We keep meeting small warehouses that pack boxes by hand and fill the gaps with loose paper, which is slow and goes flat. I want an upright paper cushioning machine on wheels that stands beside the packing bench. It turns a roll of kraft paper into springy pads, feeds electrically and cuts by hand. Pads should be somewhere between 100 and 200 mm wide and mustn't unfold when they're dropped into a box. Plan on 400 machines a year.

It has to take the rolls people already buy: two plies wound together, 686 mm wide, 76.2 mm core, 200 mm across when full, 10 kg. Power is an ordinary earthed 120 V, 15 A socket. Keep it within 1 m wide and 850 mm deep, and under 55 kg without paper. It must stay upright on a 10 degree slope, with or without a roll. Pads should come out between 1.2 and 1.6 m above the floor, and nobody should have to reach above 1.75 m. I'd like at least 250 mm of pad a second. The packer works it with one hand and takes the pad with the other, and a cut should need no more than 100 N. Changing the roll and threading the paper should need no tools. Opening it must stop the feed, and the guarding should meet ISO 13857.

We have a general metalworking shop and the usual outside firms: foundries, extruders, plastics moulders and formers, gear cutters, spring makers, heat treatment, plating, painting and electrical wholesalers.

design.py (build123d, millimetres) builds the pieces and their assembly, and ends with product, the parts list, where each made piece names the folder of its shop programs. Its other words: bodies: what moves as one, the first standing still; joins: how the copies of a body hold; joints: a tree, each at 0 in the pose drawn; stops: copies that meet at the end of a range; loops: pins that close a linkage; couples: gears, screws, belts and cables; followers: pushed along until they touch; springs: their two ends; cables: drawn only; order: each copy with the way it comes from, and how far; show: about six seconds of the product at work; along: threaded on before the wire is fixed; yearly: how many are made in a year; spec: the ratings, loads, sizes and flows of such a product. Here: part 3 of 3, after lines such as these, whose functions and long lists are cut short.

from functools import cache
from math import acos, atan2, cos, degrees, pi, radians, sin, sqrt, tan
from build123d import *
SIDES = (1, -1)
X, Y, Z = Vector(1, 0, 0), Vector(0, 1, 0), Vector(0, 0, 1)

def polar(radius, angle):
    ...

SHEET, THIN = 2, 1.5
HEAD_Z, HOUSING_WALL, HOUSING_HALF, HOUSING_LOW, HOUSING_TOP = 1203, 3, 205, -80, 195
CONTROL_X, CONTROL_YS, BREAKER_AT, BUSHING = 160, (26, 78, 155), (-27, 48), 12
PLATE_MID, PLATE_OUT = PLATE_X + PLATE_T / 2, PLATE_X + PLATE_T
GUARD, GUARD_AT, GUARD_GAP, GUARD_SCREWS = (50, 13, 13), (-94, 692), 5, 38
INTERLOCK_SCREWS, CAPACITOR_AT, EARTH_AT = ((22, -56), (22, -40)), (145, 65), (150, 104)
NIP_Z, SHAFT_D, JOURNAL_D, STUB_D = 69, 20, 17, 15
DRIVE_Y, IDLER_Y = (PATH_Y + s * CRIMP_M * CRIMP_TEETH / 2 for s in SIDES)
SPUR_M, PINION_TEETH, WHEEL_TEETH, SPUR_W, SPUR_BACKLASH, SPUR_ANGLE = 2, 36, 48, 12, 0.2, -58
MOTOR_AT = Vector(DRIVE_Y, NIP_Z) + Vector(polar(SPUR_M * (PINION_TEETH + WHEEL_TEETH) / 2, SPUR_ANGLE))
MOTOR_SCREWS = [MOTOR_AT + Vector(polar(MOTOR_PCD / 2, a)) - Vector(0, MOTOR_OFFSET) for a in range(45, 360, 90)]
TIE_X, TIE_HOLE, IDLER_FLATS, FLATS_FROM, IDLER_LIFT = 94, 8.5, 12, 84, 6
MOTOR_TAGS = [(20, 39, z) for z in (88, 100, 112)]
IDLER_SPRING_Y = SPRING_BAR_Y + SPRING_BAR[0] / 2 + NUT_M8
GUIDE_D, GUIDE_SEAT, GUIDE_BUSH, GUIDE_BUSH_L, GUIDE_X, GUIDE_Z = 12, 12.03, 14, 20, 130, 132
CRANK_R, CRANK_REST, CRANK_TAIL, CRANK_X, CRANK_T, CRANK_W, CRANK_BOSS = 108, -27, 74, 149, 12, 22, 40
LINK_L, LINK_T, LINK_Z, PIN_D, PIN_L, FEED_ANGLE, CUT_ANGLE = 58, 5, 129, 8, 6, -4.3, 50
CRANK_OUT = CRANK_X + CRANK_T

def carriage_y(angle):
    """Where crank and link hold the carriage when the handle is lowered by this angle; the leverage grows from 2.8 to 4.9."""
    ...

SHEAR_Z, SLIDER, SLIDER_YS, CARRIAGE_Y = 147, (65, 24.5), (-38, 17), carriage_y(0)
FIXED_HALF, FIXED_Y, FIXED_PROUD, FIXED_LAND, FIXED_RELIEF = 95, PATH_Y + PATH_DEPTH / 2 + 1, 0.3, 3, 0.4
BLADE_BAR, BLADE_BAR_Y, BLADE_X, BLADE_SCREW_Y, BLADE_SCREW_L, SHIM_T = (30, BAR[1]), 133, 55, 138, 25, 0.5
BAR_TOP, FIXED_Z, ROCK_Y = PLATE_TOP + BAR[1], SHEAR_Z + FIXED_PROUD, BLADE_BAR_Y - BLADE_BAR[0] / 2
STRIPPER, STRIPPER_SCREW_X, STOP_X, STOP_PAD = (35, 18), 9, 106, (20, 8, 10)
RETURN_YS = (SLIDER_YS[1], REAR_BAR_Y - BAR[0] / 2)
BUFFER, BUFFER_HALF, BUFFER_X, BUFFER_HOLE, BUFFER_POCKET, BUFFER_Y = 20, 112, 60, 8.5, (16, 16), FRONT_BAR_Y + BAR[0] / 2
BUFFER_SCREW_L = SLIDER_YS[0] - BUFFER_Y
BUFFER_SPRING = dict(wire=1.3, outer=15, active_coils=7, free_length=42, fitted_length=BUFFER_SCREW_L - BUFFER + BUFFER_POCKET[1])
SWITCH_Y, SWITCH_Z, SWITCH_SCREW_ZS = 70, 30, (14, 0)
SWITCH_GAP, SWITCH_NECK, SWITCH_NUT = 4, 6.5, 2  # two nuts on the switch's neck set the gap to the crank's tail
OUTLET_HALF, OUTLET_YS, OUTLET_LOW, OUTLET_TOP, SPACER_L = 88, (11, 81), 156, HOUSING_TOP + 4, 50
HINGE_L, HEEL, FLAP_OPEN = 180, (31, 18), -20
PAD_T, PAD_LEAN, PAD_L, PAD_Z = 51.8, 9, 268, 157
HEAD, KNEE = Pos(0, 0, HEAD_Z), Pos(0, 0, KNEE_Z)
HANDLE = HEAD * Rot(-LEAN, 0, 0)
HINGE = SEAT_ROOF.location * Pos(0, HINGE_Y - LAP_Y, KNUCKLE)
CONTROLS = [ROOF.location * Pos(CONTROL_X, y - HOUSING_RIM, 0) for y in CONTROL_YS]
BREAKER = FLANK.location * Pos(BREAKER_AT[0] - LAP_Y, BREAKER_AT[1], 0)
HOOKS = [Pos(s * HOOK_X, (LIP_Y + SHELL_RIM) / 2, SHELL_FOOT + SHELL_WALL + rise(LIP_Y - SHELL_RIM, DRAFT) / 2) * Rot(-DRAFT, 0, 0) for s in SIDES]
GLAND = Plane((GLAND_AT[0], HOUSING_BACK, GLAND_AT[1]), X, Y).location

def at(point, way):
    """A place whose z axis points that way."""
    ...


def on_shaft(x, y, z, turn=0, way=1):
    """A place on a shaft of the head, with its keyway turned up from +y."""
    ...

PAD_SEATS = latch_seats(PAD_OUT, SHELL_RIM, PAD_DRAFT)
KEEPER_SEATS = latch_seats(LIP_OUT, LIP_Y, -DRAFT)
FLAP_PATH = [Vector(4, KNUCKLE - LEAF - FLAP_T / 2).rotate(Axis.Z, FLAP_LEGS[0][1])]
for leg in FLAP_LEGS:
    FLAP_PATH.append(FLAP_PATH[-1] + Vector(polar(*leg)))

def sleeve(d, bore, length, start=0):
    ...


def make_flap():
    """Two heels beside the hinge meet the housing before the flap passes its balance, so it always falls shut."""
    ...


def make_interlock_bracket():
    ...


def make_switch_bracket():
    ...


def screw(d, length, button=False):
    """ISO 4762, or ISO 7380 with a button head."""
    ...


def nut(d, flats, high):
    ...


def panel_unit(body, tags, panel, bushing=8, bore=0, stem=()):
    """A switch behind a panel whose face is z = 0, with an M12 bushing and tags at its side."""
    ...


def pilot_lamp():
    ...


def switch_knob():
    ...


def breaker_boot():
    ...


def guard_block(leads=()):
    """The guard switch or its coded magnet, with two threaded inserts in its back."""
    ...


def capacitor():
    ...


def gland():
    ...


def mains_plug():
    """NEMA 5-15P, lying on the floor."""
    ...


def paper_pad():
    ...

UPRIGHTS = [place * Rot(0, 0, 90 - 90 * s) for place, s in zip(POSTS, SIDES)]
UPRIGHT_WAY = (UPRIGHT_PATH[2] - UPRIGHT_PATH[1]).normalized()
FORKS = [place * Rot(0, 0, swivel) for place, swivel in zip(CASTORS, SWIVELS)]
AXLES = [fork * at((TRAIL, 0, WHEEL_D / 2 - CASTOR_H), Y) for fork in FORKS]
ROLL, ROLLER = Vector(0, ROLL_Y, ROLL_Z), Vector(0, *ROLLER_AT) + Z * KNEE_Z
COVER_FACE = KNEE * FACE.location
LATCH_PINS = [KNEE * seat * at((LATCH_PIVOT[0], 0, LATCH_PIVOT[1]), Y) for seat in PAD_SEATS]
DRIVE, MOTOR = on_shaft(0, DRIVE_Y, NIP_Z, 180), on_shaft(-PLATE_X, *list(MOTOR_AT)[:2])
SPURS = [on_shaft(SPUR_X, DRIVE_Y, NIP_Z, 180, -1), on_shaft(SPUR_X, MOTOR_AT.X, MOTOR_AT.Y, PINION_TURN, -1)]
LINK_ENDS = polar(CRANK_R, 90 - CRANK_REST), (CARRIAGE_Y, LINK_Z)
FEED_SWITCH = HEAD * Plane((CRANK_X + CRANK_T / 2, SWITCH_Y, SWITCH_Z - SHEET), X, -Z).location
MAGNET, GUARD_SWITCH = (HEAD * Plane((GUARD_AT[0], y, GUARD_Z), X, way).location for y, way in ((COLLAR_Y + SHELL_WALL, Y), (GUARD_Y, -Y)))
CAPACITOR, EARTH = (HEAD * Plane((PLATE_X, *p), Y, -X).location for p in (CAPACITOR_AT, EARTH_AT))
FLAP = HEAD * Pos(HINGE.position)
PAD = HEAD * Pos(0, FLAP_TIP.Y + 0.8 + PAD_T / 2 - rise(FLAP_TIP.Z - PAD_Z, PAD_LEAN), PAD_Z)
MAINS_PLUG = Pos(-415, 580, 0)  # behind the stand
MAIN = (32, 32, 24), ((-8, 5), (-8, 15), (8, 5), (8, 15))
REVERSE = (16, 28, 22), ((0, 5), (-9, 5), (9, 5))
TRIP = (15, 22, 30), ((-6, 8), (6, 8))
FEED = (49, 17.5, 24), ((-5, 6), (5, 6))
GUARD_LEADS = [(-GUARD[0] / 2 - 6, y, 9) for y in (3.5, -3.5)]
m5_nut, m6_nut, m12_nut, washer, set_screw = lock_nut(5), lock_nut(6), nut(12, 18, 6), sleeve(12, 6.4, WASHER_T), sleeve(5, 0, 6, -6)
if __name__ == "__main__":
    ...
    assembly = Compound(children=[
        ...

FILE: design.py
        FLAP * make_flap(),  # Flap-1
        PAD * paper_pad(),  # Paper pad-1

        HEAD * Pos(PLATE_OUT, SWITCH_Y, 0) * make_switch_bracket(),  # Switch bracket-1
        *[on_shaft(PLATE_OUT + SHEET, SWITCH_Y, z) * screw(4, 10, True) for z in SWITCH_SCREW_ZS],  # Switch screw

        FEED_SWITCH * panel_unit(*FEED, SWITCH_NECK, SWITCH_NECK, bore=7.1),  # Feed switch-1
        FEED_SWITCH * sleeve(7, 0, SWITCH_Z - SHEET - CRANK_W / 2 - SWITCH_GAP + 4, -4),  # Plunger-1
        *[FEED_SWITCH * Pos(0, 0, z) * nut(BUSHING, 14, SWITCH_NUT) for z in (-SHEET - SWITCH_NUT, 0)],  # Switch nut
        HEAD * CONTROLS[0] * pilot_lamp(),  # Pilot lamp-1
        HEAD * CONTROLS[1] * panel_unit(*MAIN, HOUSING_WALL, stem=[(3, 8), (3, 16)]),  # Main switch-1
        HEAD * CONTROLS[1] * Rot(0, 0, 30) * switch_knob(),  # Switch knob-1
        HEAD * CONTROLS[2] * panel_unit(*REVERSE, HOUSING_WALL, stem=[(2, 8), (2.5, 19)]),  # Reversing switch-1
        *[place * m12_nut for place in (HEAD * CONTROLS[0] * at(Z * -HOUSING_WALL, -Z), HEAD * CONTROLS[1], HEAD * CONTROLS[2])],  # Panel nut
        HEAD * BREAKER * panel_unit(*TRIP, HOUSING_WALL),  # Breaker-1
        HEAD * BREAKER * breaker_boot(),  # Breaker boot-1
        HEAD * make_interlock_bracket(),  # Interlock bracket-1
        GUARD_SWITCH * guard_block(GUARD_LEADS),  # Interlock switch-1
        *[GUARD_SWITCH * at((s * GUARD_SCREWS / 2, 0, -SHEET), -Z) * screw(4, 10, True) for s in SIDES],  # Interlock screw
        *[on_shaft(-PLATE_OUT - SHEET, *p, way=-1) * screw(4, 10, True) for p in INTERLOCK_SCREWS],  # Interlock screw
        CAPACITOR * capacitor(),  # Capacitor-1
        EARTH * sleeve(9, 4.3, 0.8),  # Earth tag-1
        EARTH * Pos(0, 0, 0.8) * screw(4, 10, True),  # Earth screw-1
        HEAD * GLAND * gland(),  # Gland-1
        HEAD * GLAND * at(Z * -HOUSING_WALL, -Z) * nut(16, 22, 5),  # Gland nut-1
        MAINS_PLUG * mains_plug(),  # Mains plug-1
    ])


def c(name, first=1, last=None):
    """The names of a run of copies."""
    return [f"{name}-{k}" for k in range(first, (last or first) + 1)]


def put(names, way=Z, travel=30, **more):
    return {"put": c(names) if isinstance(names, str) and names[0] != "@" else [names] if isinstance(names, str) else names, "from": way, "travel": travel, **more}


def pairs(name, each=1, travel=30, first=1, way=X):
    """Copies that come in from the right, then as many from the left."""
    return [put(c(name, first + k * each, first + (k + 1) * each - 1), way * s, travel) for k, s in enumerate(SIDES)]


def group(name, *steps):
    return {"group": name, "steps": list(steps)}


def out(place):
    return place.z_axis.direction


def hinge(name, moves, place, on="frame", **more):
    return {"name": name, "type": "hinge", "on": on, "moves": moves, "at": place.position, "axis": out(place), **more}


def slide(name, moves, place, travel, **more):
    return {"name": name, "type": "slide", "on": "frame", "moves": moves, "at": place.position, "axis": out(place), "range": travel, **more}


def made(material, finish, *names, **more):
    return {name: {"folder": name.lower().replace(" ", "_"), "material": material, "finish": finish, **more} for name in names}


def bought(what, *names, **more):
    return {name: {"bought": what, **more} for name in names}


def thread(d, pitch, start, end, male=True):
    return [{"male": male, "d": d, "pitch": pitch, "from": start, "to": end}]


def springs(name, x, *ends):
    """A pair of springs in the head; each end is a body, y and z."""
    return [{"copy": f"{name}-{k}", **{key: [body, [s * x, y, HEAD_Z + z]] for key, (body, y, z) in zip(("from", "to"), ends)}} for k, s in enumerate(SIDES, 1)]


def tags(place, unit, panel=HOUSING_WALL):
    return [(place * Pos(unit[0][0] / 2 + 4, y, z - panel - unit[0][2])).position for y, z in unit[1]]


def wire(colour, *points, d=2.5):
    """Points between the two ends that are plain triples lie in the head's frame."""
    p = [q if isinstance(q, Vector) else Vector(q) + Z * HEAD_Z for q in points]
    return {"d": d, "finish": f"{colour} rubber", "through": [["frame", q, (p[min(k + 1, len(p) - 1)] - p[max(k - 1, 0)]).normalized()] for k, q in enumerate(p)]}


BLUE_PAINT, BLUE_ABS, KRAFT = "#1f8ae0 paint", "#2b8fdc plastic", "#c9a066 paint"
S235, ALU = "mild steel S235", "aluminium 6061-T6"
BUSHING_THREAD = thread(BUSHING, 1, [0, 0, -SHEET], [0, 0, 8])
GUARD_THREADS = [t for s in SIDES for t in thread(4, 0.7, [s * GUARD_SCREWS / 2, 0, 0], [s * GUARD_SCREWS / 2, 0, 10], False)]
LATCHES, LATCH_OPEN = range(1, 5), 75
UP_HANDLE, PAD_WAY = out(HANDLE), Vector(0, *polar(1, 90 - PAD_LEAN))
FLAP_SHUT = round(degrees(atan2(FLAP_PATH[3].Y, FLAP_PATH[3].X)), 1)
main, reverse, trip, feed = tags(HEAD * CONTROLS[1], MAIN), tags(HEAD * CONTROLS[2], REVERSE), tags(HEAD * BREAKER, TRIP), tags(FEED_SWITCH, FEED, SWITCH_NECK)
lamp = [(HEAD * CONTROLS[0] * Pos(0, y, -20)).position for y in (-3, 3)]
winding = [(MOTOR * Pos(p) * Pos(0, 3, 0)).position for p in MOTOR_TAGS]
can = [(CAPACITOR * Pos(0, y, 70)).position for y in (-6, 6)]
lock = [(GUARD_SWITCH * Pos(p)).position for p in GUARD_LEADS]
cord_end = (HEAD * GLAND * Pos(0, 0, -16)).position

product = {
    "name": "Paper cushioning machine",
    "yearly": 400,
    "pieces": {
        **made(S235, BLUE_PAINT, "Runner", "Post", "Castor plate", "Cradle", "Upright", "Spigot", "Cross tube", "Head plate", "Spindle", "Handle"),
        **made("ABS", BLUE_ABS, "Shell", "Cover"),
        **made("ABS V0", BLUE_ABS, "Front housing", "Rear housing"),
        **made("PP", "#5a3a24 plastic", "Core plug"),
        **made(S235, "zinc steel", "Entry roller", "Former", "Standoff", "Link", "Peg", "Blade bar"),
        **made("structural steel S355", "zinc steel", "Crank", "Rear tunnel"),
        **made("stainless steel 304", "steel", "Blade shim"),
        **made("steel DC01", "zinc steel", "Right bracket", "Left bracket", "Cover hook", "Interlock bracket", "Switch bracket", "Front tunnel", "Outlet guide",
               "Front guide", "Right guide", "Left guide"),
        **made("steel DC01", "#2e2c2e paint", "Flap"),
        **made(ALU, "aluminium", "Paper rod", "Right plate", "Left plate", "End plate", "Front bar", "Rear bar", "Right slider", "Left slider", "Stripper"),
        **made(ALU, "aluminium", "Spring bar", threads=[t for s in SIDES for t in thread(8, 1.25, [s * TIE_X, -6, 0], [s * TIE_X, 6, 0], False)]),
        **made(ALU, "#232325 paint", "Arm", "Hub"),
        **made("acetal (POM)", "white plastic", "Roller bush", "Buffer"),
        **made("phosphor bronze", "bronze", "Shaft bush"),
        **made("steel C45", "blackened steel", "Drive shaft", "Idler shaft", "Handle shaft", "Pinion", "Spur wheel"),
        **made("case-hardening steel 16MnCr5", "blackened steel", "Drive gear", "Idler gear"),
        **made("hardened shaft steel", "steel", "Guide rod"),
        **made("tool steel O1", "steel", "Moving blade", "Fixed blade"),
        **made("spring steel", "steel", "Idler spring", "Return spring", "Blade spring", "Buffer spring"),
        # Screws in tapped holes go in with threadlocker
        **bought("ISO7380 M4x12", "Key screw"),
        **bought("ISO7380 M4x10", "Interlock screw", "Switch screw", "Earth screw"),
        **bought("ISO7380 M4x20", "Tunnel screw"),
        **bought("ISO7380 M5x10", "Outlet screw"),
        **bought("ISO7380 M5x14", "Neck screw"),
        **bought("ISO7380 M5x16", "Castor screw"),
        **bought("ISO7380 M5x35", "Bar screw"),
        **bought("ISO7380 M6x12", "Spigot screw"),
        **bought("ISO7380 M6x16", "Rod screw", "Bracket screw", "Former screw", "Moving blade screw", "Housing screw"),
        **bought("ISO7380 M6x25", "Motor screw"),
        **bought("ISO7380 M6x45", "Shell bolt"),
        **bought("ISO7380 M6x50", "Post bolt"),
        **bought("ISO4762 M5x16", "Arm screw", "Handle screw"),
        **bought("ISO4762 M5x25", "Frame screw"),
        **bought("ISO4762 M5x45", "Stripper screw"),
        **bought("ISO4762 M6x16", "Mount screw", "Pilot screw"),
        **bought("ISO4762 M6x25", "Pull screw", finish="blackened steel"),
        **bought("ISO4762 M6x35", "Blade bar screw"),
        **bought("ISO4762 M8x16", "Peg screw"),
        **bought("ISO4762 M8x80", "Tie screw"),
        **bought("ISO4026 M5x6", "Spur set screw", "Rod set screw", "Crank set screw", "Hub set screw"),
        **bought("ISO10511 M4", "Tunnel nut"),
        **bought("ISO7040 M5", "Castor nut", "Neck nut", finish="blackened steel"),
        **bought("ISO7040 M6", "Post nut", "Bracket nut", "Shell nut", "Pull nut"),
        **bought("ISO4032 M8", "Tie nut"),
        **bought("ISO4035 M12x1", "Panel nut"),
        **bought("ISO7089 M6", "Bracket washer", "Pull washer", "Former washer", "Housing washer", "Pilot washer"),
        **bought("RIVET 3x5", "Keeper rivet"),
        **bought("RIVET 4x4", "Hinge rivet"),
        **bought("RIVET 4x5", "Latch rivet"),
        **bought("RIVET 4x5.6", "Hook rivet"),
        **bought("BEARING 6003", "Inner ring", "Outer ring"),
        **bought("GLAND M16", "Gland"),
        **bought("gland lock nut M16x1.5", "Gland nut", material="PA6", finish="black plastic", threads=thread(16, 1.5, [0, 0, 0], [0, 0, 5], False)),
        **{name: {"bought": f"ISO 7379 shoulder screw 8 x {length:g}, M6, with a locking patch", "material": "steel", "finish": "blackened steel", "threads": thread(6, 1, [0, 0, 0], [0, 0, -11])}
           for name, length in (("Link pin", PIN_L), ("Fixed blade screw", BLADE_SCREW_L), ("Buffer screw", BUFFER_SCREW_L))},
        **bought("rubber bumper 20 x 8 on a steel stud M6 x 10", "Stop pad", material="rubber", finish="black rubber", threads=thread(6, 1, [0, 0, 0], [0, 0, -STOP_PAD[2]])),
        **bought("hexagon spacer M5 x 50, male and female", "Spacer", material="steel", finish="zinc steel",
                 threads=thread(5, 0.8, [0, 0, 0], [0, 0, -8]) + thread(5, 0.8, Z * SPACER_L, Z * (SPACER_L - 11), False)),
        **bought("DIN 6885 key 6 x 6 x 20", "Handle key", material="steel C45", finish="steel"),
        **bought("DIN 6885 key 6 x 6 x 28", "Gear key", material="steel C45", finish="steel"),
        **bought("DIN 6885 key 5 x 5 x 20", "Spur key", material="steel C45", finish="steel"),
        **bought("DIN 471 circlip 20 x 1.2", "Circlip", material="spring steel", finish="blackened steel"),
        **bought("sintered bronze bush 20 x 25 x 30", "Idler bush", material="phosphor bronze", finish="bronze"),
        **bought("wrapped bronze bush 12 x 14 x 20", "Guide bush", material="phosphor bronze", finish="bronze"),
        **bought("foam grip tube 25 x 34", "Grip", material="foam", finish="black rubber", grams=25),
        **bought("tube plug 40 x 2", "Tube plug", material="LDPE", finish="black plastic"),
        **bought("braked swivel castor 50 mm, 40 kg", "Castor top", "Castor fork", material="steel", finish="zinc steel"),
        **bought("braked swivel castor 50 mm, 40 kg", "Castor wheel", material="PP", finish="black rubber"),
        **bought("bridge handle, 179 mm centres", "Pull handle", material="PA6-GF30", finish="black plastic", grams=90),
        **bought("over-centre draw latch 100 mm with a sprung loop", "Latch base", "Latch lever", material="steel", finish="zinc steel"),
        **bought("keeper for a draw latch", "Keeper", material="steel", finish="zinc steel"),
        **bought("piano hinge 40 x 1, 180 long", "Fixed leaf", "Moving leaf", material="steel DC01", finish="#2e2c2e paint"),
        **bought("reversible gear motor 120 V 90 W 86 rpm with thermal cut-out", "Motor", material="aluminium", finish="grey paint", grams=4500,
                 threads=[t for p in MOTOR_SCREWS for t in thread(6, 1, p - MOTOR_AT, p - MOTOR_AT + Z * 15, False)]),
        **bought("reversible gear motor 120 V 90 W 86 rpm with thermal cut-out", "Motor shaft", material="steel", finish="steel"),
        **bought("motor run capacitor 25 uF 250 V", "Capacitor", material="PP", finish="white plastic", grams=80, threads=thread(8, 1.25, [0, 0, 0], [0, 0, -10])),
        **bought("plunger limit switch 250 V 15 A", "Feed switch", material="bakelite", finish="black plastic", threads=thread(BUSHING, 1, [0, 0, -SWITCH_NECK], [0, 0, SWITCH_NECK])),
        **bought("switch nut M12x1, 14 x 2", "Switch nut", material="steel", finish="zinc steel", threads=thread(BUSHING, 1, [0, 0, 0], [0, 0, SWITCH_NUT], False)),
        **bought("plunger limit switch 250 V 15 A", "Plunger", material="steel", finish="steel"),
        **bought("two-pole rotary switch 250 V 10 A", "Main switch", material="PA6", finish="black plastic", threads=BUSHING_THREAD),
        **bought("lever knob for a 6 mm shaft", "Switch knob", material="PA6", finish="black plastic"),
        **bought("changeover toggle switch 250 V 10 A, sprung back to forward", "Reversing switch", material="bakelite", finish="black plastic", threads=BUSHING_THREAD),
        **bought("push-to-reset circuit breaker 250 V 3 A", "Breaker", material="PA6", finish="black plastic", threads=BUSHING_THREAD),
        **bought("breaker cap M12x1", "Breaker boot", material="PA6", finish="black plastic", threads=thread(BUSHING, 1, [0, 0, 0], [0, 0, 9], False)),
        **bought("pilot lamp 120 V 0.5 W", "Pilot lamp", material="PC", finish="#1d4a3a plastic", threads=thread(BUSHING, 1, [0, 0, 0], [0, 0, -14])),
        **bought("magnetic guard switch 250 V 3 A with potted leads, closes within 10 mm", "Interlock switch", material="PA6", finish="red plastic", threads=GUARD_THREADS),
        **bought("coded magnet for a guard switch", "Interlock key", material="PA6", finish="red plastic", grams=25, threads=GUARD_THREADS),
        **bought("serrated earth ring terminal M4", "Earth tag", material="phosphor bronze", finish="tin"),
        **bought("mains plug NEMA 5-15P 125 V 15 A", "Mains plug", material="PVC", finish="black plastic"),
        **bought("two-ply kraft paper roll 686 mm x 137 m", "Paper roll", material="card", finish="#a87b4f paint", grams=10000, prop=True),
        **bought("kraft paper pad", "Paper pad", material="card", finish=KRAFT, grams=25, prop=True),
    },
    "bodies": {
        "frame": ["Runner-1"],
        "handle": ["Handle shaft-1", "Handle-1", "Grip-1", "Link pin-1", "Link pin-3", *c("Handle key", 1, 4), *c("Arm screw", 1, 8), *c("Handle screw", 1, 4),
                   *(copy for name in ("Crank", "Crank set screw", "Hub", "Hub set screw", "Arm", "Peg", "Peg screw") for copy in c(name, 1, 2))],
        "right link": ["Link-1"],
        "left link": ["Link-2"],
        "carriage": ["Right slider-1", "Left slider-1", "Moving blade-1", "Link pin-2", "Link pin-4", *c("Guide bush", 1, 4), *c("Moving blade screw", 1, 4)],
        "fixed blade": ["Fixed blade-1"],
        "buffer": ["Buffer-1"],
        "plunger": ["Plunger-1"],
        "pinion": ["Motor shaft-1", "Pinion-1", "Spur key-2", "Spur set screw-2"],
        "drive": ["Drive shaft-1", *c("Drive gear", 1, 3), "Gear key-1", "Spur wheel-1", "Spur key-1", "Spur set screw-1", *c("Circlip", 1, 2), *c("Inner ring", 1, 2)],
        "idler shaft": ["Idler shaft-1", *c("Circlip", 3, 4)],
        "idler gear": [*c("Idler gear", 1, 3), "Idler bush-1"],
        "flap": ["Flap-1", "Moving leaf-1"],
        "pad": ["Paper pad-1"],
        "roll": ["Paper roll-1", *c("Core plug", 1, 2)],
        "roller": ["Entry roller-1", *c("Roller bush", 1, 2)],
        "cover": ["Cover-1", "Former-1", "Pull handle-1", "Pull washer-1", "Pull nut-1", "Interlock key-1", *c("Standoff", 1, 3), *c("Former screw", 1, 2), *c("Former washer", 1, 2),
                  *c("Pull screw", 1, 2), *c("Key screw", 1, 2), *c("Cover hook", 1, 2), *c("Hook rivet", 1, 4), *c("Keeper", 1, 4), *c("Keeper rivet", 1, 8)],
        **{f"{body} {k}": c(name, k) for k in range(1, 5) for body, name in (("latch", "Latch lever"), ("fork", "Castor fork"), ("wheel", "Castor wheel"))},
    },
    "joins": [
        # MIG fillets on the stand and the former, spot welds on the flap
        *([f"{a}-{k}", f"{b}-{k}", "weld"] for k in (1, 2) for a, b in (("Post", "Runner"), ("Cradle", "Runner"), ("Spigot", "Upright"))),
        *([f"Castor plate-{k}", f"Runner-{(k + 1) // 2}", "weld"] for k in range(1, 5)),
        *([a, b, "weld"] for a in ("Cross tube-1", "Head plate-1") for b in c("Upright", 1, 2)),
        *([a, "Former-1", "weld"] for a in c("Standoff", 1, 3)),
        ["Moving leaf-1", "Flap-1", "weld"],
        *([a, b, "press"] for a, b in zip(c("Tube plug", 1, 4), c("Runner", 1, 2) + c("Upright", 1, 2))),
        *([f"{a}-{k}", b, "press"] for k in (1, 2) for a, b in (("Roller bush", "Entry roller-1"), ("Inner ring", "Drive shaft-1"))),
        *([f"{a}-{k}", b, "press"] for a in ("Outer ring", "Shaft bush") for k, b in ((1, "Right plate-1"), (2, "Left plate-1"))),
        *([f"Circlip-{k}", shaft, "snap"] for k, shaft in enumerate(("Drive shaft-1", "Drive shaft-1", "Idler shaft-1", "Idler shaft-1"), 1)),
        *([f"Guide bush-{k}", slider, "press"] for k, slider in enumerate(("Right slider-1", "Right slider-1", "Left slider-1", "Left slider-1"), 1)),
        *(["Idler bush-1", disc, "press"] for disc in c("Idler gear", 1, 3)), ["Grip-1", "Handle-1", "press"],
        ["Switch knob-1", "Main switch-1", "press"],
        *(["Spindle-1", cradle, "rests"] for cradle in c("Cradle", 1, 2)),
        *(["Paper roll-1", plug, "rests"] for plug in c("Core plug", 1, 2)),
    ],

    "joints": [
        hinge("handle", "handle", on_shaft(0, 0, 0, way=-1), range=[FEED_ANGLE, CUT_ANGLE], holds_by="hand"),
        *(hinge(name, name, on_shaft(s * (CRANK_OUT + PIN_L / 2), *LINK_ENDS[0]), "handle") for s, name in zip(SIDES, ("right link", "left link"))),
        slide("carriage", "carriage", HEAD * at((0, CARRIAGE_Y, GUIDE_Z), Y), [carriage_y(a) - CARRIAGE_Y for a in (FEED_ANGLE, CUT_ANGLE)]),
        hinge("fixed blade", "fixed blade", on_shaft(0, ROCK_Y, BAR_TOP + SHIM_T), range=[0, 0.6]),
        slide("buffer", "buffer", HEAD * at((0, SLIDER_YS[0], GUIDE_Z), Y), [BUFFER - BUFFER_SCREW_L, 0]),
        slide("plunger", "plunger", FEED_SWITCH, [-6, 0]),
        hinge("motor", "pinion", MOTOR),
        hinge("drive", "drive", DRIVE),
        slide("idler lift", "idler shaft", HEAD * at((0, IDLER_Y, NIP_Z), -Y), [0, IDLER_LIFT]),
        hinge("idler", "idler gear", on_shaft(0, IDLER_Y, NIP_Z), "idler shaft"),
        hinge("flap", "flap", FLAP * at(Z * 0, -X), range=[FLAP_OPEN, FLAP_SHUT], holds_by="posed", after={"pad": 140}),
        slide("pad", "pad", PAD * at(Z * 0, PAD_WAY), [0, 140], loose=True),
        hinge("roll", "roll", at(ROLL, X)),
        hinge("roller", "roller", at(ROLLER, X)),
        *(hinge(f"latch {k}", f"latch {k}", LATCH_PINS[k - 1], range=[0, LATCH_OPEN], holds_by=[f"Latch base-{k}", f"Latch lever-{k}"]) for k in LATCHES),
        slide("cover", "cover", KNEE * at(Z * 0, -Y), [0, 150], comes_out=True, after={f"latch {k}": LATCH_OPEN for k in LATCHES}),
        *(hinge(f"swivel {k}", f"fork {k}", FORKS[k - 1]) for k in range(1, 5)),
        *(hinge(f"wheel {k}", f"wheel {k}", AXLES[k - 1], f"fork {k}") for k in range(1, 5)),
    ],
    "loops": [{"between": [name, "carriage"], "at": [s * (CRANK_OUT + PIN_L / 2), CARRIAGE_Y, HEAD_Z + LINK_Z], "axis": X} for s, name in zip(SIDES, ("right link", "left link"))],
    "stops": [
        {"joint": "handle", "at": CUT_ANGLE, "between": ["Right slider-1", "Stop pad-1"]},
        {"joint": "handle", "at": FEED_ANGLE, "between": ["Right slider-1", "Buffer-1"]},
        {"joint": "buffer", "at": BUFFER - BUFFER_SCREW_L, "between": ["Buffer-1", "Front bar-1"]},
        {"joint": "buffer", "at": 0, "between": ["Buffer-1", "Buffer screw-1"]},
        {"joint": "idler lift", "at": 0, "between": ["Idler shaft-1", "Tie screw-1"]},
        {"joint": "idler lift", "at": IDLER_LIFT, "between": ["Idler shaft-1", "Right plate-1"]},
        {"joint": "flap", "at": FLAP_OPEN, "between": ["Flap-1", "Front housing-1"]},
        {"joint": "flap", "at": FLAP_SHUT, "between": ["Flap-1", "Outlet guide-1"]},
    ],
    "couples": [
        {"follows": "drive", "drive": "motor", "ratio": -PINION_TEETH / WHEEL_TEETH, "between": ["Spur wheel-1", "Pinion-1"]},
        {"follows": "idler", "drive": "drive", "ratio": -1, "between": ["Idler gear-1", "Drive gear-1"]},
    ],
    "followers": [
        {"joint": "plunger", "between": ["Plunger-1", "Crank-1"], "toward": 1},
        {"joint": "buffer", "between": ["Buffer-1", "Right slider-1"], "toward": 1},
        {"joint": "fixed blade", "between": ["Fixed blade-1", "Moving blade-1"], "toward": -1},
    ],
    "springs": [
        *springs("Idler spring", TIE_X, ("frame", IDLER_SPRING_Y, NIP_Z), ("idler shaft", IDLER_Y - IDLER_FLATS / 2, NIP_Z)),
        *springs("Return spring", GUIDE_X, ("carriage", RETURN_YS[0], GUIDE_Z), ("frame", RETURN_YS[1], GUIDE_Z)),
        *springs("Buffer spring", BUFFER_X, ("frame", BUFFER_Y, GUIDE_Z), ("buffer", BUFFER_Y + BUFFER_SPRING["fitted_length"], GUIDE_Z)),
        *springs("Blade spring", BLADE_X, ("fixed blade", BLADE_SCREW_Y, FIXED_Z - FIXED_RELIEF), ("frame", BLADE_SCREW_Y, BAR_TOP + SHIM_T + BLADE_SCREW_L)),
    ],
    # Live: cord, breaker, main switch, interlock, feed switch, reversing switch, motor
    # The wires end in insulated push-on terminals and are clipped to housing and plates; terminals and clips are left out
    "cables": [
        wire("black", cord_end, *((HEAD * GLAND * Pos(0, 0, z)).position for z in (24, 40)), (-60, 268, -20), Vector(-215, 245, 900), Vector(-340, 245, 450), Vector(-420, 300, 220), Vector(-425, 440, 90), Vector(-415, 520, 11),
             (MAINS_PLUG * Pos(0, -20, 11)).position, d=8),
        wire("black", cord_end, (-36, 172, 100), (-10, 177, 125), (70, 177, 126), (150, 177, 125), (183, 155, 110), (188, 70, 84), (186, 20, 46), (180, 2, 42), trip[0]),
        wire("black", trip[1], (180, 2, 55), (187, 24, 72), (190, 56, 140), (189, 66, 163), main[0]),
        wire("white", cord_end, (-42, 172, 102), (-14, 177, 130), (70, 177, 131), (150, 177, 131), (183, 156, 140), (189, 100, 162), main[2]),
        wire("green", cord_end, (20, 168, 100), (EARTH * Pos(4, 0, 0.4)).position),
        wire("black", main[1], (191, 80, 176), (188, 150, 156), (160, 176, 150), (0, 177, 150), (-150, 176, 148), (-181, 158, 110), (-181, 135, -30), (-150, 110, -58), (-130, 70, -60),
             (-127, 30, -68), (-126, 18, -90), (-128, -15, -90), (-132, -34, -90), lock[0]),
        wire("black", lock[1], (-132, -34, -96), (-129, -15, -96), (-127, 20, -95), (-128, 33, -72), (-132, 70, -64), (-152, 112, -62), (-185, 137, -32), (-185, 158, 112), (-152, 177, 153),
             (0, 177, 155), (160, 177, 154), (187, 156, 122), (192, 90, 70), feed[0]),
        wire("black", feed[1], (192, 70, 64), (192, 110, 100), (186, 150, 158), reverse[0]),
        wire("red", reverse[1], (181, 152, 158), (170, 174, 138), (130, 177, 136), (20, 177, 135), (-8, 172, 100), (-16, 166, 60), winding[0]),
        wire("blue", reverse[2], (180, 168, 160), (168, 176, 144), (130, 177, 141), (36, 177, 139), (12, 174, 100), (6, 168, 60), winding[2]),
        wire("white", main[3], (190, 96, 174), (186, 160, 150), (160, 178, 146), (30, 177, 145), (0, 176, 104), (-5, 168, 62), winding[1]),
        wire("red", can[0], (28, 150, 72), (10, 164, 72), (-14, 164, 54), winding[0]),
        wire("blue", can[1], (26, 160, 58), winding[2]),
        wire("black", main[1], (186, 60, 176), (176, 36, 168), lamp[1]),
        wire("white", main[3], (192, 84, 172), (188, 40, 168), (172, 20, 168), lamp[0]),
    ],
    "order": [
        *(group(f"side {k}", put(c("Runner", k)), put(c("Post", k), Z, 200), put(c("Castor plate", 2 * k - 1, 2 * k), -Z), put(c("Cradle", k))) for k in (1, 2)),
        group("upper frame", put("Cross tube"), *pairs("Upright"), put("Head plate", -Y), put(c("Spigot", 1, 2), -Z, 60)),
        group("former", put("Former"), put(c("Standoff", 1, 3), out(COVER_FACE))),
        group("flap", put("Flap"), put(["Moving leaf-1", "Fixed leaf-1"], -Y)),
        put("@upper frame"), put("@side 1", -Z, 100), put("@side 2", -Z, 100), *pairs("Post bolt", travel=55), *pairs("Post nut", travel=12, way=-X), put(c("Spigot screw", 1, 2), Y),
        put(c("Tube plug", 1, 2), -Y), *(put(c("Tube plug", k), out(place * at(Z * 0, UPRIGHT_WAY))) for k, place in enumerate(UPRIGHTS, 3)),
        *(put(c("Castor top", k) + c("Castor fork", k) + c("Castor wheel", k), -Z) for k in range(1, 5)),
        put(c("Castor screw", 1, 16), -Z, 80), put(c("Castor nut", 1, 16), Z, 12),

        group("drive", put("Drive shaft"), put("Gear key", -Y), *(put(c("Drive gear", k), X, 140) for k in range(1, 4)), put("Circlip", X, 110), put(c("Circlip", 2), -X, 140)),
        group("idler gear", put("Idler bush"), *(put(c("Idler gear", k), X, 35) for k in range(1, 4))),
        group("idler", put("Idler shaft"), put("@idler gear", X, 140), *pairs("Circlip", travel=110, first=3), put(c("Tie screw", 1, 2), Y, 85),
              put(c("Idler spring", 1, 2), -Y, 75), put(c("Tie nut", 1, 2), -Y), put("Spring bar", -Y)),
        group("crimping wheels", put("@drive"), put("@idler", -Y)),
        group("inlet", put("End plate"), put("Front tunnel", Z, 70), put("Rear tunnel", Z, 90), put(["Front guide-1", "Right guide-1", "Left guide-1"], -Z), put(c("Tunnel screw", 1, 6)),
              put(c("Tunnel nut", 1, 6), -Z, 10)),
        group("guard switch", put("Interlock bracket"), put("Interlock switch", -Y), put(c("Interlock screw", 1, 2), Y, 15)),
        group("feed switch", put(["Feed switch-1", "Plunger-1"]), put("Switch nut", -Z)),
        group("right plate", put("Right plate"), put("Shaft bush", X), put(["Outer ring-1", "Inner ring-1"], -X), put("Capacitor", -X), put("Earth tag", -X), put("Earth screw", -X),
              put("Switch bracket", X), put(c("Switch screw", 1, 2), X), put("@feed switch"), put(c("Switch nut", 2), -Z)),
        group("carriage", put("Moving blade"), put(["Right slider-1", "Left slider-1"], -Z), put(["Guide bush-1", "Guide bush-3"], -Y), put(["Guide bush-2", "Guide bush-4"], Y),
              put(c("Moving blade screw", 1, 4))),
        group("front bar", put("Front bar"), put(c("Buffer spring", 1, 2), Y), put("Buffer", Y), put(c("Buffer screw", 1, 2), Y, 45)),
        group("cutter", put("Rear bar"), put(c("Guide rod", 1, 2), -Y), put(c("Rod set screw", 3, 4), -Z), put(c("Return spring", 1, 2), -Y, 240), put("@carriage", -Y, 100),
              put("@front bar", -Y), put(c("Rod set screw", 1, 2), -Z), put(c("Spacer", 1, 2))),
        group("blade bar", put("Blade bar"), put(c("Stop pad", 1, 2), -Y), put("Stripper", -Y), put(c("Stripper screw", 1, 2), Y, 50), put(c("Blade shim", 1, 2)), put("Fixed blade"),
              put(c("Blade spring", 1, 2)), put(c("Fixed blade screw", 1, 2), Z, 40)),
        group("rear housing", put("Rear housing"), {"put": ["Main switch-1", "Reversing switch-1"], "path": [out(CONTROLS[1]) * -40, Y * -200]},
              put(c("Panel nut", 2, 3), out(CONTROLS[1])), put("Switch knob", out(CONTROLS[1])), put("Pilot lamp", out(CONTROLS[0]), 35), put("Panel nut", -out(CONTROLS[0])),
              put("Gland", Y), put("Gland nut", -Y)),
        group("head", put("Left plate"), put(c("Shaft bush", 2), -X), put(["Outer ring-2", "Inner ring-2"], X),
              put(["Motor-1", "Motor shaft-1"], X, 45), put(c("Motor screw", 1, 4), -X),
              put("@crimping wheels", X, 45), put("@inlet", -Z, 220), put("@right plate", X, 80), *pairs("Frame screw", 4), put("@guard switch", -X), put(c("Interlock screw", 3, 4), -X),
              put("Spur key", -Y, 12), put(c("Spur key", 2), SPURS[1].x_axis.direction, 12), put("Spur wheel", -X), put("Pinion", -X),
              *(put(c("Spur set screw", k), -place.x_axis.direction, 12) for k, place in enumerate(SPURS, 1)),
              put("Handle shaft", X, 420), put(c("Handle key", 1, 2), UP_HANDLE, 12), *pairs("Crank", travel=100), put(c("Crank set screw", 1, 2), -UP_HANDLE, 15),
              put("@blade bar", Z, 50), put(c("Blade bar screw", 1, 2), Z, 45), put("@cutter", Z, 60), put(c("Bar screw", 1, 4), Z, 40), *pairs("Link"), *pairs("Link pin", 2),
              put("@rear housing", Y, 200), put(c("Pilot washer", 1, 2), Y), put(c("Pilot screw", 1, 2), Y), put("Outlet guide", Z, 50), put(c("Outlet screw", 1, 2))),
        put("@head", -Y, 60), put(c("Mount screw", 1, 4), Y),
        group("front housing", put("Front housing"), put("Breaker", -out(BREAKER)), put("Breaker boot", out(BREAKER)), put("@flap"), put(c("Hinge rivet", 1, 3), out(HINGE))),
        put("@front housing", -Y, 130), put(c("Housing washer", 1, 2), -Y), put(c("Housing screw", 1, 2), -Y),
        put(c("Handle key", 3, 4), UP_HANDLE, 12), *pairs("Hub"), put(c("Hub set screw", 1, 2), -UP_HANDLE, 20),
        group("handle", put("Handle"), {"put": ["Grip-1"], "along": "Handle-1"}, put(c("Peg", 1, 2), -UP_HANDLE, 75), put(c("Handle screw", 1, 4), HANDLE.y_axis.direction),
              put(c("Arm", 1, 2), -UP_HANDLE), put(c("Peg screw", 1, 2), -UP_HANDLE, 20)),
        put("@handle", UP_HANDLE, 60), *pairs("Arm screw", 4),

        group("roller", put("Entry roller"), *pairs("Roller bush"), put("Paper rod", X, 700)),
        group("paper path", put("Right bracket"), put("@roller", -X), put(c("Paper rod", 2, 4), -X), put("Left bracket", -X), *pairs("Rod screw", 4)),
        group("shell", put("Shell"), *(step for k in LATCHES for step in (put(c("Latch base", k) + c("Latch lever", k), out(PAD_SEATS[k - 1])),
                                                                         put(c("Latch rivet", 2 * k - 1, 2 * k), out(PAD_SEATS[k - 1])))),
              put("@paper path", -Y, 230), {"put": c("Bracket screw", 1, 2), "path": [Y * -40, Z * 50, Y * -200]}, put(c("Bracket washer", 1, 2), Y), put(c("Bracket nut", 1, 2), Y)),
        {"put": ["@shell"], "path": [[0, 0, -63], [0, -300, 0]]},
        put(c("Shell bolt", 1, 2), -Y, 260), put(c("Shell nut", 1, 2), Y), {"put": c("Neck screw", 1, 2), "path": [Y * -40, Z * -50, Y * -100]}, put(c("Neck nut", 1, 2), Y),
        group("cover", put("Cover"), *(step for k in LATCHES for step in (put(c("Keeper", k), out(KEEPER_SEATS[k - 1])), put(c("Keeper rivet", 2 * k - 1, 2 * k), out(KEEPER_SEATS[k - 1])))),
              put(c("Cover hook", 1, 2)), put(c("Hook rivet", 1, 4), out(HOOKS[0])), put("Interlock key", Y, 80), put(c("Key screw", 1, 2), -Y),
              put("@former", Y, 80), put(c("Former washer", 1, 2), -Y), put(c("Former screw", 1, 2), out(COVER_FACE)), put("Pull handle", -Y),
              put(c("Pull screw", 1, 2), out(COVER_FACE), 70), put("Pull washer", -out(COVER_FACE)), put("Pull nut", -out(COVER_FACE))),
        put("@cover", -Y, 150, aside={f"Latch lever-{k}": out(PAD_SEATS[k - 1]) * 10 for k in LATCHES}),
        group("roll", put("Paper roll"), *pairs("Core plug", travel=40), put("Spindle", X, 780)),
        put("@roll", Z, 60), put("Paper pad", PAD_WAY, 140), put("Mains plug"),
    ],
    "show": [
        {"light": True, "seconds": 0.4},
        {"move": {"handle": FEED_ANGLE}, "seconds": 0.4},
        {"move": {"motor": 100, "pad": 60, "roll": -35, "roller": -275}, "seconds": 1.2, "steady": True},
        {"move": {"handle": CUT_ANGLE}, "seconds": 1.2},
        {"move": {"handle": 0}, "seconds": 1},
        {"move": {"pad": 140}, "seconds": 0.7},
        {"move": {"flap": FLAP_SHUT}, "seconds": 0.7},
    ],
    "spec": {
        "volts": 120, "watts": 160,
        "work": [{"drive": "handle", "by": "arm", "out": "carriage", "travel": 103, "newtons": 200}],
        "loads": [{"joint": "handle", "newtons": 250}, {"joint": "drive", "newton_metres": 13}],
    },
}
